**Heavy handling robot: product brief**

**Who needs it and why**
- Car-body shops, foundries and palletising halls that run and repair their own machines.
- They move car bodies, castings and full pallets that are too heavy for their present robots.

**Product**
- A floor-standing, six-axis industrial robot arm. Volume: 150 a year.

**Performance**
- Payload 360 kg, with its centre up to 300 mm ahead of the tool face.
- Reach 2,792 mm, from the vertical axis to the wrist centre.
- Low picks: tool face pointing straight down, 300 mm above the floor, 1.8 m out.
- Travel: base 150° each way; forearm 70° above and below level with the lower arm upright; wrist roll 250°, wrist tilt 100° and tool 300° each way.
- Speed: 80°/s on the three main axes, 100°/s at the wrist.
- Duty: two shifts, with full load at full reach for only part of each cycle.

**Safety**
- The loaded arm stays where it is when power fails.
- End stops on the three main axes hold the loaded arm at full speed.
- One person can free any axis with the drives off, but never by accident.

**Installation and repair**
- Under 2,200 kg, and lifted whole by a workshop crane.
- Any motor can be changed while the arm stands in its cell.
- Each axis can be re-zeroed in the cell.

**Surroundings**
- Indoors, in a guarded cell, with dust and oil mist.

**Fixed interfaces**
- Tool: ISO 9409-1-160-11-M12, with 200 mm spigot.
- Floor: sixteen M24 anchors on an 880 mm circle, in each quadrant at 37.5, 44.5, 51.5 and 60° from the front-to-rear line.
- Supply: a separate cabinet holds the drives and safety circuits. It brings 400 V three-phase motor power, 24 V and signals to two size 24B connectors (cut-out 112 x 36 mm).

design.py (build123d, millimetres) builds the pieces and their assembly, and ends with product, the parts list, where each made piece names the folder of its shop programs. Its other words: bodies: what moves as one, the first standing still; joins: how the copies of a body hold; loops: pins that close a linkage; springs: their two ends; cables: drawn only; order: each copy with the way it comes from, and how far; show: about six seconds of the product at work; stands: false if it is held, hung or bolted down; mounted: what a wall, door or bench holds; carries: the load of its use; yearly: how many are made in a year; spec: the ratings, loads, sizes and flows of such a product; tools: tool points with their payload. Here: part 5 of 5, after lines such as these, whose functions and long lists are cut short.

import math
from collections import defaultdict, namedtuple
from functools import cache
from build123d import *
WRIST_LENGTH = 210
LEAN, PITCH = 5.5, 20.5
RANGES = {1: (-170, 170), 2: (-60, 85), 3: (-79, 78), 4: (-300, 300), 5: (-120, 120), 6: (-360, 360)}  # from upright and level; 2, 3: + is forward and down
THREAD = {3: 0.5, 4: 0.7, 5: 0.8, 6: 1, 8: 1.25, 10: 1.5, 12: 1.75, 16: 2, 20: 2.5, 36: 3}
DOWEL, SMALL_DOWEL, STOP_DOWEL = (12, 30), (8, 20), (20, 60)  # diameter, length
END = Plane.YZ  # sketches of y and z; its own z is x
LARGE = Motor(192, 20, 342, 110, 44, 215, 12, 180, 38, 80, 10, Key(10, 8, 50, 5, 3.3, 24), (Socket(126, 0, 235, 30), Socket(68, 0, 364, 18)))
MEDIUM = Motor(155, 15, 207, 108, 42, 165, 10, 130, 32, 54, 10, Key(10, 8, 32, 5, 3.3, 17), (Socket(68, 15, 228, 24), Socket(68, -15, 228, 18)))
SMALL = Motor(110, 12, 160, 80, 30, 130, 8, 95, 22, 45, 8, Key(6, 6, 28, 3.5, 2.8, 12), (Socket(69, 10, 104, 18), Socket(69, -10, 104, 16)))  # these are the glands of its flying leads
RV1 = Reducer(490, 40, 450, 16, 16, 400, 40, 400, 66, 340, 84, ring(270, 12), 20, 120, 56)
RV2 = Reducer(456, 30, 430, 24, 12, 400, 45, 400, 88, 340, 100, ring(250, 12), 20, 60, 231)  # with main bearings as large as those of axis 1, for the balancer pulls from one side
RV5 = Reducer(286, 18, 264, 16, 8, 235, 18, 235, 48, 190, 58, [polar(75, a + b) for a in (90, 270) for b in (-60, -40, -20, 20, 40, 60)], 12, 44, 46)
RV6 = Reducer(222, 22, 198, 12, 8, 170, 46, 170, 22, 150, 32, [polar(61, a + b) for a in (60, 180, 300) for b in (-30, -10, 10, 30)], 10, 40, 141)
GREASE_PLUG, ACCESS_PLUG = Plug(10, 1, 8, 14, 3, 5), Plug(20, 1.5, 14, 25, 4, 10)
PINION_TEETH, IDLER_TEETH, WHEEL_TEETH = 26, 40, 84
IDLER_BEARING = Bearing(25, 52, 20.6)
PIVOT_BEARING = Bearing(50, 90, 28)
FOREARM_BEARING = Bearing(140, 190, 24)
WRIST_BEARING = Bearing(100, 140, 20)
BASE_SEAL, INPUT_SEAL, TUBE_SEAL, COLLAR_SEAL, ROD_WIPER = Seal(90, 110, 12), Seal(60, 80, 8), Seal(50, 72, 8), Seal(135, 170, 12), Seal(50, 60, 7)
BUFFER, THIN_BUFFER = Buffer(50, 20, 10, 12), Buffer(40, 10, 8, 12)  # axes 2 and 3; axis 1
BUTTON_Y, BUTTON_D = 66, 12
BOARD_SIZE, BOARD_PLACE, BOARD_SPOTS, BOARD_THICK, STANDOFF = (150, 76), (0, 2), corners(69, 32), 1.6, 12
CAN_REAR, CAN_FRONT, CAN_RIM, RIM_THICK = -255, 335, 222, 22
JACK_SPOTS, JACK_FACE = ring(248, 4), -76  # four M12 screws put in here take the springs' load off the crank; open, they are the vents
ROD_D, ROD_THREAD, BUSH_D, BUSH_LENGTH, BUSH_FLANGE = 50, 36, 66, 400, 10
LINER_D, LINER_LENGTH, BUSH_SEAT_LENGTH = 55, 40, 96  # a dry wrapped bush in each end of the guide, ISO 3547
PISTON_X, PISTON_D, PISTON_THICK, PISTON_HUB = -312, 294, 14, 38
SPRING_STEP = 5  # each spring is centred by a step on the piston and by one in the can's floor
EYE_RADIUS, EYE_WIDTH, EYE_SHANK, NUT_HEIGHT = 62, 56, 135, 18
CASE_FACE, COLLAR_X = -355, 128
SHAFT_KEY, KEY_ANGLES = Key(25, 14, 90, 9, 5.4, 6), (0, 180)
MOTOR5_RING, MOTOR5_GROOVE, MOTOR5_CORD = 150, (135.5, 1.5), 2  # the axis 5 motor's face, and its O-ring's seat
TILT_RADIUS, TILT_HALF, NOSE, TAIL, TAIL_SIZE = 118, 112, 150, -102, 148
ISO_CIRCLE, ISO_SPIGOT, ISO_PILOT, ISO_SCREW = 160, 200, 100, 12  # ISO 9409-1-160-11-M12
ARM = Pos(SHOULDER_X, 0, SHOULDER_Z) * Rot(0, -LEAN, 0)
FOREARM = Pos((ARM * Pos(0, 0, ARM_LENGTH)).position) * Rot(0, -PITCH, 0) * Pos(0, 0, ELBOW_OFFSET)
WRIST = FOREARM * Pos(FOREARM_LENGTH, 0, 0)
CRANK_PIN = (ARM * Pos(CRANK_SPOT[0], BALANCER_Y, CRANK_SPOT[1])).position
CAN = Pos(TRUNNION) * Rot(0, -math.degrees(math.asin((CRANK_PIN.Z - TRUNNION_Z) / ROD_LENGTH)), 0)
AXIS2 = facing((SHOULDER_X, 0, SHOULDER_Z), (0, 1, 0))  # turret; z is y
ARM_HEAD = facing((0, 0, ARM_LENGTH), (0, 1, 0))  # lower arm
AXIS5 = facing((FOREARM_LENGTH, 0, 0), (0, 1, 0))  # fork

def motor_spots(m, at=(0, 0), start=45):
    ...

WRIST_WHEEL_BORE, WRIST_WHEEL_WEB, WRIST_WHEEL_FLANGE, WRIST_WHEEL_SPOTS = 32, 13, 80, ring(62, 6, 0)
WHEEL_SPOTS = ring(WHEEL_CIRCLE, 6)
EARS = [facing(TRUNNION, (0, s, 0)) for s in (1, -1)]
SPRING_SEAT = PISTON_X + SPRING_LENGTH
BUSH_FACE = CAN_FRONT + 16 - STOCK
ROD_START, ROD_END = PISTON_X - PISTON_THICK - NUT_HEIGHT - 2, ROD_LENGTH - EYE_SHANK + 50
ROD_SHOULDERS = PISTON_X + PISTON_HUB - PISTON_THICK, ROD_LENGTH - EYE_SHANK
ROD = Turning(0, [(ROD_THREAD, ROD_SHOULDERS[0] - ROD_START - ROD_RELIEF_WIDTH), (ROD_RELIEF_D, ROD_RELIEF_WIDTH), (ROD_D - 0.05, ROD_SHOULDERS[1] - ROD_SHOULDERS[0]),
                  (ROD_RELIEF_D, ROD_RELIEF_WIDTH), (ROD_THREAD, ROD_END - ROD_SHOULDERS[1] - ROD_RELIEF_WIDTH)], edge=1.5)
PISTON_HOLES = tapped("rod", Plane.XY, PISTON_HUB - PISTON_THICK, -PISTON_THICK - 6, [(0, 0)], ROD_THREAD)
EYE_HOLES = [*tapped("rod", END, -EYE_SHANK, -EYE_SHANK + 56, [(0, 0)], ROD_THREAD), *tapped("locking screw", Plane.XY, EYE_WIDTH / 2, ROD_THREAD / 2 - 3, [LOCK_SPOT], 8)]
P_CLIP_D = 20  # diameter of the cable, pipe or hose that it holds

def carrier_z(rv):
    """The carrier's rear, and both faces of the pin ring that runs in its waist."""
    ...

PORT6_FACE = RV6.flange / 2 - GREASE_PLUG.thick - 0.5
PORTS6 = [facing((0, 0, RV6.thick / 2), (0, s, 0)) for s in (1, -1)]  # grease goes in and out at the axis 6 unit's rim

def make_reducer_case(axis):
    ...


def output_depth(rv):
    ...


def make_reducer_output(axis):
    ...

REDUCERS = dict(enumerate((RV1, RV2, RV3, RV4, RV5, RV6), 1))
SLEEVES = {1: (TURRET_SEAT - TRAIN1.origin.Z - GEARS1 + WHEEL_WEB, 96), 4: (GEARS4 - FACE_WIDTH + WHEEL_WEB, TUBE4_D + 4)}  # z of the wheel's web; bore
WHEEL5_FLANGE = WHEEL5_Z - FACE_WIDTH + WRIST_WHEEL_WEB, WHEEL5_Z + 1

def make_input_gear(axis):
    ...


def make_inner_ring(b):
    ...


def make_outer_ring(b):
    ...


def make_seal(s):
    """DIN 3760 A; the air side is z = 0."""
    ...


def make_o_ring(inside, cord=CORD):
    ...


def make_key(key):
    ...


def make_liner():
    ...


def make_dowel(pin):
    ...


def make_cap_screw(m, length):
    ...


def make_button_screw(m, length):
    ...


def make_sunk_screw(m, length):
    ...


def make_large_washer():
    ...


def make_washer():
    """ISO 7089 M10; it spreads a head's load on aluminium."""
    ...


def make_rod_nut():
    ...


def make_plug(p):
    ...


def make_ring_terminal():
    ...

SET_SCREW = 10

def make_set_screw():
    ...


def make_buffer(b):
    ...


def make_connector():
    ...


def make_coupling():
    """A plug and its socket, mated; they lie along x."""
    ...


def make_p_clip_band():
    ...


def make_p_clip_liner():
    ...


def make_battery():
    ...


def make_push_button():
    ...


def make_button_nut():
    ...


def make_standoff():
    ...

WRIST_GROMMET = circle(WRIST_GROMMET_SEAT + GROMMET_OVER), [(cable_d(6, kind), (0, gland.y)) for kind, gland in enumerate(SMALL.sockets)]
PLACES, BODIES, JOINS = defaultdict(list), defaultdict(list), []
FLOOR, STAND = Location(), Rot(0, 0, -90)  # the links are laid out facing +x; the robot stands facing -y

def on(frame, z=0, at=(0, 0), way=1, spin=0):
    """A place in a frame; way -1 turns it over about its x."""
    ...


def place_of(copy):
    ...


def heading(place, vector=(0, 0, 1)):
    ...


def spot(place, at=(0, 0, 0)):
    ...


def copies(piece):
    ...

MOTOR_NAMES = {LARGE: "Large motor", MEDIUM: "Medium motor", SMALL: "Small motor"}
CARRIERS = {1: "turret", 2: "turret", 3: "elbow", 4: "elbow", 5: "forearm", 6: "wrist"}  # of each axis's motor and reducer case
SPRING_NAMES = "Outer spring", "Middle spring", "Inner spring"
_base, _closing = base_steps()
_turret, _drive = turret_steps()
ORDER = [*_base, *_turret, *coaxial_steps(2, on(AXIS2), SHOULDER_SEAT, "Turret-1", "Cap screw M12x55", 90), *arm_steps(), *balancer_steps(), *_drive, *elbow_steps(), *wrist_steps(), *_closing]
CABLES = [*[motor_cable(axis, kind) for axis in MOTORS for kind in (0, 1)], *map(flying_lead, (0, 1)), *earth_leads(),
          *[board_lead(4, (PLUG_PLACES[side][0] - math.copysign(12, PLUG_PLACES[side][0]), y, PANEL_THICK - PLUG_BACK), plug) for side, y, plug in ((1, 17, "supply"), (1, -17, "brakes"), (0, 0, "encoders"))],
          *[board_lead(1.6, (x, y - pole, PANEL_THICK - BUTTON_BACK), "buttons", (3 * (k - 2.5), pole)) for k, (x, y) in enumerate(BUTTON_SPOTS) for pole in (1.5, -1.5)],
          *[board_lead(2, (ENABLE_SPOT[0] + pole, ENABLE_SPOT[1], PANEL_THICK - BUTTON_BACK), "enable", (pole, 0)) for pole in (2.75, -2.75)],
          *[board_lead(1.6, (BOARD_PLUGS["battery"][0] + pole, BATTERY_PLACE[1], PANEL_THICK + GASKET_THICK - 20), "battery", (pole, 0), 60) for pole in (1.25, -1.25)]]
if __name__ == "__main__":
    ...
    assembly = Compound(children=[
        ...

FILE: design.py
        *[place * make_reducer_case(3) for place in copies("Axis 3 reducer case")],  # Axis 3 reducer case
        *[place * make_reducer_output(3) for place in copies("Axis 3 reducer output")],  # Axis 3 reducer output
        *[place * make_input_gear(3) for place in copies("Axis 3 input gear")],  # Axis 3 input gear
        *[place * make_reducer_case(4) for place in copies("Axis 4 reducer case")],  # Axis 4 reducer case
        *[place * make_reducer_output(4) for place in copies("Axis 4 reducer output")],  # Axis 4 reducer output
        *[place * make_input_gear(4) for place in copies("Axis 4 input gear")],  # Axis 4 input gear
        *[place * make_reducer_case(5) for place in copies("Axis 5 reducer case")],  # Axis 5 reducer case
        *[place * make_reducer_output(5) for place in copies("Axis 5 reducer output")],  # Axis 5 reducer output
        *[place * make_input_gear(5) for place in copies("Axis 5 input gear")],  # Axis 5 input gear
        *[place * make_reducer_case(6) for place in copies("Axis 6 reducer case")],  # Axis 6 reducer case
        *[place * make_reducer_output(6) for place in copies("Axis 6 reducer output")],  # Axis 6 reducer output
        *[place * make_input_gear(6) for place in copies("Axis 6 input gear")],  # Axis 6 input gear
        *[place * make_inner_ring(IDLER_BEARING) for place in copies("Idler bearing inner ring")],  # Idler bearing inner ring
        *[place * make_outer_ring(IDLER_BEARING) for place in copies("Idler bearing outer ring")],  # Idler bearing outer ring
        *[place * make_inner_ring(PIVOT_BEARING) for place in copies("Pivot bearing inner ring")],  # Pivot bearing inner ring
        *[place * make_outer_ring(PIVOT_BEARING) for place in copies("Pivot bearing outer ring")],  # Pivot bearing outer ring
        *[place * make_inner_ring(FOREARM_BEARING) for place in copies("Forearm bearing inner ring")],  # Forearm bearing inner ring
        *[place * make_outer_ring(FOREARM_BEARING) for place in copies("Forearm bearing outer ring")],  # Forearm bearing outer ring
        *[place * make_inner_ring(WRIST_BEARING) for place in copies("Wrist bearing inner ring")],  # Wrist bearing inner ring
        *[place * make_outer_ring(WRIST_BEARING) for place in copies("Wrist bearing outer ring")],  # Wrist bearing outer ring
        *[place * make_seal(BASE_SEAL) for place in copies("Base seal")],  # Base seal
        *[place * make_seal(INPUT_SEAL) for place in copies("Input seal")],  # Input seal
        *[place * make_seal(TUBE_SEAL) for place in copies("Tube seal")],  # Tube seal
        *[place * make_seal(COLLAR_SEAL) for place in copies("Collar seal")],  # Collar seal
        *[place * make_seal(ROD_WIPER) for place in copies("Rod wiper")],  # Rod wiper
        *[place * make_o_ring(MEDIUM.pilot, MOTOR5_CORD) for place in copies("O-ring 130x2")],  # O-ring 130x2
        *[place * make_o_ring(165) for place in copies("O-ring 165x3")],  # O-ring 165x3
        *[place * make_o_ring(230) for place in copies("O-ring 230x3")],  # O-ring 230x3
        *[place * make_o_ring(310) for place in copies("O-ring 310x3")],  # O-ring 310x3
        *[place * make_o_ring(395) for place in copies("O-ring 395x3")],  # O-ring 395x3
        *[place * make_liner() for place in copies("Wrapped bush")],  # Wrapped bush
        *[place * make_dowel(DOWEL) for place in copies("Dowel 12x30")],  # Dowel 12x30
        *[place * make_dowel(SMALL_DOWEL) for place in copies("Dowel 8x20")],  # Dowel 8x20
        *[place * make_dowel(STOP_DOWEL) for place in copies("Dowel 20x60")],  # Dowel 20x60
        *[place * make_washer() for place in copies("Washer M10")],  # Washer M10
        *[place * make_coupling() for place in copies("Lead coupling")],  # Lead coupling
        *[place * make_p_clip_band() for place in copies("P-clip band")],  # P-clip band
        *[place * make_p_clip_liner() for place in copies("P-clip liner")],  # P-clip liner
        *[place * make_key(SHAFT_KEY) for place in copies("Shaft key")],  # Shaft key
        *[place * make_set_screw() for place in copies("Set screw")],  # Set screw
        *[place * make_button_nut() for place in copies("Button nut")],  # Button nut

        *[place * make_large_washer() for place in copies("Large washer")],  # Large washer
        *[place * make_rod_nut() for place in copies("Rod nut")],  # Rod nut
        *[place * make_plug(GREASE_PLUG) for place in copies("Grease plug")],  # Grease plug
        *[place * make_plug(ACCESS_PLUG) for place in copies("Access plug")],  # Access plug
        *[place * make_ring_terminal() for place in copies("Ring terminal")],  # Ring terminal
        *[place * make_buffer(BUFFER) for place in copies("Buffer")],  # Buffer
        *[place * make_buffer(THIN_BUFFER) for place in copies("Thin buffer")],  # Thin buffer
        *[place * make_connector() for place in copies("Connector")],  # Connector
        *[place * make_battery() for place in copies("Battery")],  # Battery
        *[place * make_push_button() for place in copies("Release button")],  # Release button
        *[place * make_standoff() for place in copies("Standoff")],  # Standoff
        *[place * make_button_screw(6, 12) for place in copies("Button screw M6x12")],  # Button screw M6x12
        *[place * make_button_screw(6, 16) for place in copies("Button screw M6x16")],  # Button screw M6x16
        *[place * make_button_screw(10, 55) for place in copies("Button screw M10x55")],  # Button screw M10x55
        *[place * make_button_screw(10, 70) for place in copies("Button screw M10x70")],  # Button screw M10x70
        *[place * make_cap_screw(3, 6) for place in copies("Cap screw M3x6")],  # Cap screw M3x6
        *[place * make_cap_screw(4, 10) for place in copies("Cap screw M4x10")],  # Cap screw M4x10
        *[place * make_cap_screw(4, 16) for place in copies("Cap screw M4x16")],  # Cap screw M4x16
        *[place * make_cap_screw(6, 10) for place in copies("Cap screw M6x10")],  # Cap screw M6x10
        *[place * make_cap_screw(6, 20) for place in copies("Cap screw M6x20")],  # Cap screw M6x20
        *[place * make_cap_screw(6, 25) for place in copies("Cap screw M6x25")],  # Cap screw M6x25
        *[place * make_cap_screw(8, 20) for place in copies("Cap screw M8x20")],  # Cap screw M8x20
        *[place * make_cap_screw(8, 25) for place in copies("Cap screw M8x25")],  # Cap screw M8x25
        *[place * make_cap_screw(8, 30) for place in copies("Cap screw M8x30")],  # Cap screw M8x30
        *[place * make_cap_screw(10, 30) for place in copies("Cap screw M10x30")],  # Cap screw M10x30
        *[place * make_cap_screw(10, 40) for place in copies("Cap screw M10x40")],  # Cap screw M10x40
        *[place * make_cap_screw(10, 55) for place in copies("Cap screw M10x55")],  # Cap screw M10x55
        *[place * make_cap_screw(12, 30) for place in copies("Cap screw M12x30")],  # Cap screw M12x30
        *[place * make_cap_screw(12, 40) for place in copies("Cap screw M12x40")],  # Cap screw M12x40
        *[place * make_cap_screw(12, 55) for place in copies("Cap screw M12x55")],  # Cap screw M12x55
        *[place * make_cap_screw(12, 80) for place in copies("Cap screw M12x80")],  # Cap screw M12x80
        *[place * make_cap_screw(16, 60) for place in copies("Cap screw M16x60")],  # Cap screw M16x60
        *[place * make_cap_screw(16, 70) for place in copies("Cap screw M16x70")],  # Cap screw M16x70
        *[place * make_cap_screw(16, 90) for place in copies("Cap screw M16x90")],  # Cap screw M16x90
        *[place * make_cap_screw(20, 60) for place in copies("Cap screw M20x60")],  # Cap screw M20x60
        *[place * make_cap_screw(20, 70) for place in copies("Cap screw M20x70")],  # Cap screw M20x70
        *[place * make_sunk_screw(5, 12) for place in copies("Sunk screw M5x12")],  # Sunk screw M5x12
        *[place * make_sunk_screw(8, 25) for place in copies("Sunk screw M8x25")],  # Sunk screw M8x25
        *[place * make_sunk_screw(8, 30) for place in copies("Sunk screw M8x30")],  # Sunk screw M8x30
        *[place * make_sunk_screw(8, 55) for place in copies("Sunk screw M8x55")],  # Sunk screw M8x55
        *[place * make_sunk_screw(10, 30) for place in copies("Sunk screw M10x30")],  # Sunk screw M10x30
        *[place * make_sunk_screw(12, 50) for place in copies("Sunk screw M12x50")],  # Sunk screw M12x50
    ])

IRON, WHITE, DARK, STEEL = "ductile iron", "#f4f4f2 paint", "#2b2c2e paint", "bright steel"
MADE = {
    (IRON, DARK): ["Base"],
    (IRON, WHITE): ["Turret", "Cradle", "Can", "Can lid", "Lower arm", "Elbow housing", "Forearm tube", "Tilting body"],
    ("aluminium A356", WHITE): ["Gear case", "Gear case cover", "Fork", "Wrist cover"],
    ("mild steel S235", DARK): ["Connector plate", "Battery hatch", "Button shroud", "Cheek guard", "Crotch plate"],
    ("structural steel S355", DARK): ["Stop block"],
    ("mild steel S235", WHITE): ["Motor plate"],
    ("mild steel S235", "zinc steel"): ["Harness clamp", "Turret gland", "Elbow gland"],
    ("steel C45", WHITE): ["Collar"],
    ("steel C45", "blackened steel"): ["Turret tube", "Elbow tube", "Guide bush", "Trunnion pin", "Pin cap", "Rod eye"],
    ("steel C45", STEEL): ["Idler stub", "Long idler stub", "End cap", "Piston", "Wrist trunnion"],
    ("alloy steel 42CrMo4", STEEL): ["Crank pin", "Drive hub", "Forearm shaft", "Tool flange"],
    ("alloy steel 42CrMo4", "chrome"): ["Rod"],
    ("case-hardening steel 16MnCr5", STEEL): ["Large pinion", "Pinion", "Idler", "Centre wheel", "Wrist wheel"],
    ("spring steel", "blackened steel"): SPRING_NAMES,
    ("rubber NBR", "black rubber"): ["Gasket", "Hatch gasket", "Turret grommet", "Elbow grommet", "Wrist grommet", "Clamp insert"],
    ("FR4", "green plastic"): ["Brake board"]}


def thread(male, d, z0, z1, at=(0, 0), pitch=None):
    return {"male": male, "d": d, "pitch": pitch or THREAD[d], "from": [*at, z0], "to": [*at, z1]}


def bought(name, finish=STEEL, grams=None, material="steel", threads=()):
    return {"bought": name, "finish": finish, "material": material} | ({"grams": grams} if grams else {}) | ({"threads": list(threads)} if threads else {})


# kW at rated speed; N m rated, and 2.6 times that at peak; rpm at most; N m of the brake; A rated. At the highest speed the windings give 375 V at most.
MOTOR_DATA = {LARGE: (8, 51, 3500, 110, 29), MEDIUM: (4, 19, 3100, 32, 10), SMALL: (3, 9.5, 4500, 18, 7)}
REDUCER_TORQUES = {1: (5000, 12000), 2: (10000, 25000), 3: (7000, 17500), 4: (2200, 5500), 5: (2200, 5500), 6: (1100, 2750)}  # N m: rated, and on starting and stopping
SHOULDER_TILT = 25000  # N m that the axis 2 unit's main bearings are rated for


def bought_pieces():
    # Cap screws are class 12.9, the others 10.9. All screws, nuts and plugs go in with locking and sealing compound, which also shuts the threads
    # that pass into a grease room; the faces round each grease room and the crotch plate are bedded in flange sealant
    pieces = {}
    for m, grams in ((LARGE, (12000, 12500, 8000, 3300)), (MEDIUM, (5000, 5200, 3200, 1400)), (SMALL, (2600, 2700, 1700, 800))):
        kw, torque, top, brake, amps = MOTOR_DATA[m]
        name, unit = MOTOR_NAMES[m], f"AC servo motor {m.frame} mm, 400 V {kw} kW {torque} N m {amps} A, to {top} rpm, with 24 V brake of {brake} N m and absolute encoder"
        pieces |= {name: bought(unit, "#37383a paint", grams[0], "aluminium"), f"{name} stator": bought(unit, "copper", grams[1]),
                   f"{name} rotor": bought(unit, STEEL, grams[2], threads=[thread(False, m.end_screw, -m.shaft_length, -m.shaft_length + 2.6 * m.end_screw)]),
                   f"{name} brake": bought(unit, "zinc steel", grams[3]), f"{name} encoder": bought(unit, "black plastic", 150, "aluminium")}
    for axis, grams in zip(REDUCERS, ((42000, 62000, 7300), (40000, 80000, 3700), (30000, 50000, 4900), (17000, 22500, 4000), (11300, 12500, 1400), (6700, 6200, 470))):
        rv = REDUCERS[axis]
        unit = f"cycloidal reducer {rv.flange} mm, {rv.ratio}:1, {REDUCER_TORQUES[axis][0]} N m rated, {REDUCER_TORQUES[axis][1]} at peak, {'hollow, ' if axis in SLEEVES else ''}with main bearings and seal, for axis {axis}"
        unit += f", tilting moment {SHOULDER_TILT} N m" * (rv is RV2)
        mount = [thread(False, SMALL.screw, -rv.back, carrier_z(rv)[0] - 1, p) for p in motor_spots(SMALL)] if rv is RV6 else []
        mount += [{"male": False, "d": GREASE_PLUG.d, "pitch": GREASE_PLUG.pitch, "from": list(side.from_local_coords((0, 0, PORT6_FACE))), "to": list(side.from_local_coords((0, 0, PORT6_FACE - 11)))} for side in PORTS6 if rv is RV6]
        taps = [] if rv is RV5 else [thread(False, rv.out_screw, rv.face, rv.face - output_depth(rv), p) for p in rv.out_spots]
        ends = [thread(False, 8, SLEEVES[axis][0], SLEEVES[axis][0] + 14, p) for p in WHEEL_SPOTS] if axis in SLEEVES else []
        ends += [thread(False, 8, *WHEEL5_FLANGE, p) for p in WRIST_WHEEL_SPOTS] if rv is RV5 else []
        pieces |= {f"Axis {axis} reducer case": bought(unit, WHITE if rv in (RV1, RV6) else "#55575a paint", grams[0], threads=mount),
                   f"Axis {axis} reducer output": bought(unit, STEEL, grams[1], threads=taps), f"Axis {axis} input gear": bought(unit, STEEL, grams[2], threads=ends)}
    for name, unit, grams in (("Idler", "double-row angular contact ball bearing 3205, 25 x 52 x 20.6", 90), ("Pivot", "sealed spherical roller bearing BS2-2210-2RS, 50 x 90 x 28", 350),
                              ("Forearm", "sealed deep groove ball bearing 61928, 140 x 190 x 24", 850), ("Wrist", "sealed deep groove ball bearing 61920, 100 x 140 x 20", 420)):
        pieces |= {f"{name} bearing {side} ring": bought(unit, STEEL, grams, "bearing steel") for side in ("inner", "outer")}
    for name, s, grams in (("Base", BASE_SEAL, 80), ("Input", INPUT_SEAL, 39), ("Tube", TUBE_SEAL, 38), ("Collar", COLLAR_SEAL, 200)):
        pieces[f"{name} seal"] = bought(f"rotary shaft seal {s.shaft} x {s.outside} x {s.width}, type A, nbr", "black rubber", grams, "rubber")
    for name, key in (*((f"{MOTOR_NAMES[m]} key", m.key) for m in MOTOR_NAMES), ("Shaft key", SHAFT_KEY)):
        pieces[name] = bought(f"parallel key DIN6885 A {key.width} x {key.height} x {key.length}, steel C45", material="steel C45")
    for name, p, grams in (("Grease plug", GREASE_PLUG, 7), ("Access plug", ACCESS_PLUG, 45)):
        pieces[name] = bought(f"screw plug DIN908 M{p.d}x{p.pitch}, steel, hexagon socket {p.socket}", "zinc steel", grams, threads=[thread(True, p.d, 0, -p.length, pitch=p.pitch)])
    for name in PLACES:
        kind, _, size = name.partition(" screw ")
        if size:
            pieces[name] = {"bought": {"Cap": "ISO4762", "Button": "ISO7380", "Sunk": "ISO10642"}[kind] + " " + size}
        elif name.startswith("O-ring"):
            pieces[name] = {"bought": f"ORING {name.split()[1]}"}
        elif name.startswith(("Washer", "Dowel")):
            pieces[name] = {"bought": {"Washer": "ISO7089", "Dowel": "ISO2338"}[name.split()[0]] + " " + name.split()[1]}
    for name, b, grams in (("Buffer", BUFFER, 75), ("Thin buffer", THIN_BUFFER, 36)):
        pieces[name] = bought(f"stop buffer {b.d} x {b.height}, polyurethane on a steel plate with an M{b.thread} stud", "black rubber", grams, "rubber", [thread(True, b.thread, 0, -b.stud)])
    button = f"sealed push button M{BUTTON_D}, momentary, 24 V 5 A"
    clip = f"cushioned loop clamp with long legs, for {P_CLIP_D} mm, steel and EPDM, M6"
    return pieces | {
        "Wrapped bush": bought(f"wrapped composite bush {ROD_D} x {LINER_D} x {LINER_LENGTH}", "tin", 124, "mild steel strip with sintered bronze and PTFE lining"),
        "Rod wiper": bought(f"metal-cased rod wiper {ROD_WIPER.shaft} x {ROD_WIPER.outside} x {ROD_WIPER.width}, nbr", "black rubber", 14, "rubber"),
        "Lead coupling": bought("in-line circular connector M17, keyed, 630 V 14 A, plug and socket", "nickel", 75, "brass"),
        "P-clip band": bought(clip, "zinc steel", 13.1, "zinc steel"),
        "P-clip liner": bought(clip, "black rubber", 2.8, "rubber") | {"flexible": True},
        "Set screw": {"bought": f"ISO4026 M8x{SET_SCREW}"},
        "Large washer": bought("large or penny washer ISO7093 M10, 30 x 2.5, zinc steel", "zinc steel", 12),
        "Rod nut": bought("thin hexagon nut ISO8675 M36x3", "zinc steel", 220, threads=[thread(False, ROD_THREAD, 0, NUT_HEIGHT)]),
        "Ring terminal": bought("bare ring terminal 6 mm2, M6", "tin", 2.1, "copper, tinned"),
        "Dowel 20x60": bought("hardened dowel pin 20 m6 x 60, steel, ISO 8734", grams=148),
        "Connector": bought("heavy-duty bulkhead connector, size 24B, keyed, frame for six modules", "#77797c paint", 520, "aluminium"),
        "Battery": bought("encoder backup battery, lithium thionyl chloride, 3.6 V 5.2 Ah, in a holder with long leads and plug", "black plastic", 70, "ABS"),
        "Release button": bought(button, "stainless steel", 6, "stainless steel 304", [thread(True, BUTTON_D, 0, -12, pitch=0.75)]),
        "Button nut": bought(f"thin hexagon panel nut M{BUTTON_D}x0.75, 15 across flats, brass", "nickel", 2, "brass", [thread(False, BUTTON_D, 0, 3, pitch=0.75)]),
        "Standoff": bought("male-female hexagon standoff M3 x 12 + 6, 5.5 across flats, brass", "brass", 2.7, "brass", [thread(True, 3, 0, -6), thread(False, 3, STANDOFF, STANDOFF - 6)])}


def hinge(name, parent, body, place, span=None):
    return {"name": name, "type": "hinge", "on": parent, "moves": body, "at": spot(place), "axis": heading(place)} | ({"range": list(span)} if span else {})


PAYLOAD = 360
STROKE = [CAN_REAR + JACK_FACE - PISTON_X + PISTON_THICK, BUSH_FACE - BUSH_LENGTH - ROD_SHOULDERS[0]]  # from the lid's bosses to the guide's end; axis 2 uses 214 of it
POSE = {2: -LEAN, 3: LEAN - PITCH}
LINKS = ["base", "turret", "lower arm", "elbow", "forearm", "wrist", "flange"]
AXES = {1: FLOOR, 2: on(AXIS2), 3: ARM * on(ARM_HEAD), 4: FOREARM * on(END, COLLAR_X), 5: FOREARM * on(AXIS5), 6: WRIST * on(END, NOSE)}
# The motor's torque times the ratio and 0.85 (0.8 behind a spur train), or what the reducer bears if that is less.
# With the payload's centre 300 mm off the flange, weight and payload ask up to 19.7 kN m of axis 2 and the springs give up to 12; the drive is left
# with 9.6 at most, either way (8.5 with the centre on the flange). Axis 3 holds 6.3 kN m, or 7.4 with that offset: 85% of its motor's rating, and 105% of
# the torque at which its reducer lasts 6000 hours, in the level pose only. The springs also tilt the axis 2 reducer's bearing, by up to 13.6 kN m,
# and axis 1's start and stop by 10 more. The lugs and posts of axes 2 and 3 stand 300 and 150 kN, twice their drives' peak push or more;
# the controller's safe limits and the brakes end a run at full speed before it reaches their buffers.
RATINGS = {1: (5000, 12000, 90), 2: (10000, 25000, 90), 3: (7000, 17500, 90), 4: (2200, 5000, 120), 5: (2200, 5000, 120), 6: (1100, 2750, 180)}  # N m rated, peak; degrees a second
TRAINS = {1: [("wheel", "Centre wheel-1"), ("idler", "Idler-1"), ("rotor", "Large pinion-1")], 4: [("wheel", "Centre wheel-2"), ("idler", "Idler-2"), ("rotor", "Pinion-1")],
          5: [("wheel", "Wrist wheel-1"), ("idler 1", "Idler-3"), ("idler 2", "Idler-4"), ("rotor", "Pinion-2")]}


def motion():
    joints, couples, drives = [], [], []
    for axis, place in AXES.items():
        name, carrier = f"axis {axis}", CARRIERS[axis]
        joints.append(hinge(name, LINKS[axis - 1], LINKS[axis], place, [a - POSE.get(axis, 0) for a in RANGES[axis]]))
        train = TRAINS.get(axis, [("rotor", f"Axis {axis} input gear-1")])
        for part, copy in train:
            joints.append(hinge(f"{name} {part}", carrier, f"{name} {part}", place_of(copy)) | {"axis": heading(place)})
        way = 1 if carrier == LINKS[axis - 1] else -1
        couples.append({"follows": f"{name} {train[0][0]}", "drive": name, "ratio": way * REDUCERS[axis].ratio, "between": [f"Axis {axis} input gear-1", f"Axis {axis} reducer output-1"], "unit": True})
        counts = [WHEEL_TEETH, *[IDLER_TEETH] * (len(train) - 2), PINION_TEETH]
        couples += [{"follows": f"{name} {b[0]}", "drive": f"{name} {a[0]}", "ratio": -counts[k] / counts[k + 1], "between": [b[1], a[1]]} for k, (a, b) in enumerate(zip(train, train[1:]))]
        rotor = next(copy for copy in BODIES[f"{name} rotor"] if "motor rotor" in copy)
        drives.append(dict(zip(("rated", "peak", "speed"), RATINGS[axis])) | {"joint": name, "by": [rotor.replace(" rotor", ""), rotor], "brake": True})
    joints += [hinge("balancer swing", "turret", "can", on(EARS[0])),
               {"name": "balancer stroke", "type": "slide", "on": "can", "moves": "rod", "at": spot(CAN, (BUSH_FACE, 0, 0)), "axis": heading(CAN, (1, 0, 0)), "range": STROKE}]
    return {"joints": joints, "couples": couples, "drives": drives}


made = {name: {"folder": name.lower().replace(" ", "_"), "material": material, "finish": finish} for (material, finish), names in MADE.items() for name in names}
made["Rod"]["threads"] = [thread(True, ROD_THREAD, 0, ROD.outside[0][1]), thread(True, ROD_THREAD, ROD_END - ROD_START - ROD.outside[-1][1], ROD_END - ROD_START)]
for name, holes in (("Rod eye", EYE_HOLES), ("Piston", PISTON_HOLES)):
    made[name]["threads"] = [{"male": False, "d": h.tap, "pitch": h.pitch, "from": list(h.at), "to": list(h.at + h.along * h.tap_depth)} for h in holes]

product = {
    "name": "Six-axis floor arm, 360 kg at 2792 mm",
    "yearly": 150,
    "pieces": made | bought_pieces(),
    "bodies": dict(BODIES),
    "joins": JOINS,
    **motion(),
    "loops": [{"between": ["rod", "lower arm"], "at": spot(FLOOR, CRANK_PIN), "axis": heading(on(AXIS2))}],
    "springs": [{"copy": f"{name}-1", "from": ["rod", spot(CAN, (PISTON_X + k * SPRING_STEP, 0, 0))], "to": ["can", spot(CAN, (SPRING_SEAT + k * SPRING_STEP, 0, 0))]} for k, name in enumerate(SPRING_NAMES)],
    "tools": [{"on": "Tool flange-1", "at": spot(WRIST, (WRIST_LENGTH, 0, 0)), "payload_kg": PAYLOAD}],
    "carries": [{"on": ["Tool flange-1"], "newtons": round(9.81 * PAYLOAD)}],
    # The controller's cabinet is left out; everything comes in at the two keyed connectors on the base.
    # 400 V three-phase, from six servo drivers in the cabinet, which holds the fuses, through the right-hand connector. Peaks last under 2 s.
    #   axes 1, 2, 3: 8 kW at 1500 rpm, 29 A rated, 75 A peak, each on a 3-pole 40 A module and a 14 mm power cable (4 x 4 + 2 x 1 mm2);
    #   axes 4, 5: 4 kW, 10 A rated, 26 A peak, on 10 mm cables (4 x 1.5); axis 6: 3 kW, 7 A rated, 18 A peak, on a 9 mm cable (4 x 1);
    #   these three share two 6-pole 16 A modules. The sixth module, 17-pole 10 A, takes the six brake pairs and the release supply; earth is on the frame.
    # Earth: each motor and the link that it is bolted to by its power cable, the base and the lower arm by 6 mm2 leads on bare metal.
    # 24 V, 6 A, switched: each brake (1, 1, 1, 0.75, 0.75, 0.6 A) hangs on its driver's brake output, by the pair in its power cable.
    #   A diode and a 33 V suppressor in series lie across each, so that it shuts in about 50 ms.
    # 24 V, 6 A, release supply, from the cabinet's buffered control rail, which the stop buttons don't cut; a break contact of the drives' contactor
    #   passes it only while the drives are off. It reaches a brake (J2) by the brake board (J1), the enabling button (J6), a 6.3 A fuse in a holder and
    #   that brake's shrouded button (J3), so it takes both hands.
    # 5 V, 0.2 A each, from the drivers, through the left-hand connector (three 25-pole modules): six absolute encoders and winding sensors, on 7 mm cables.
    # 3.6 V, under 1 mA, from the battery (J4, J5): keeps the encoders' turn counts.
    # The stop buttons are on the cabinet and pendant: the drivers brake the axes, then their torque and the switched 24 V go, and the springs shut the brakes. No fan.
    "cables": CABLES,
    "order": ORDER,
    "stands": False,
    "mounted": ["Base-1"],  # on sixteen M24 anchors, inside a guarded cell: its links pinch, and nobody is near while it runs
    "show": [{"move": {"axis 1": -55, "axis 2": 50, "axis 3": 35, "axis 5": 25}, "seconds": 1.5},
             {"move": {"axis 2": 62, "axis 3": 40, "axis 5": 8.5, "axis 6": 90}, "seconds": 0.7},
             {"move": {"axis 1": 20, "axis 2": 0, "axis 3": 10, "axis 4": 90, "axis 5": 70}, "seconds": 1.4},
             {"move": {"axis 1": 120, "axis 2": 40, "axis 3": 25, "axis 4": 0, "axis 5": 45.5, "axis 6": -90}, "seconds": 1.6},
             {"move": {f"axis {axis}": 0 for axis in AXES}, "seconds": 1.8}],
    "spec": {"grams": 1700000, "volts": 400, "mates": [["Tool flange-1", f"PCD {ISO_CIRCLE}"]]}}
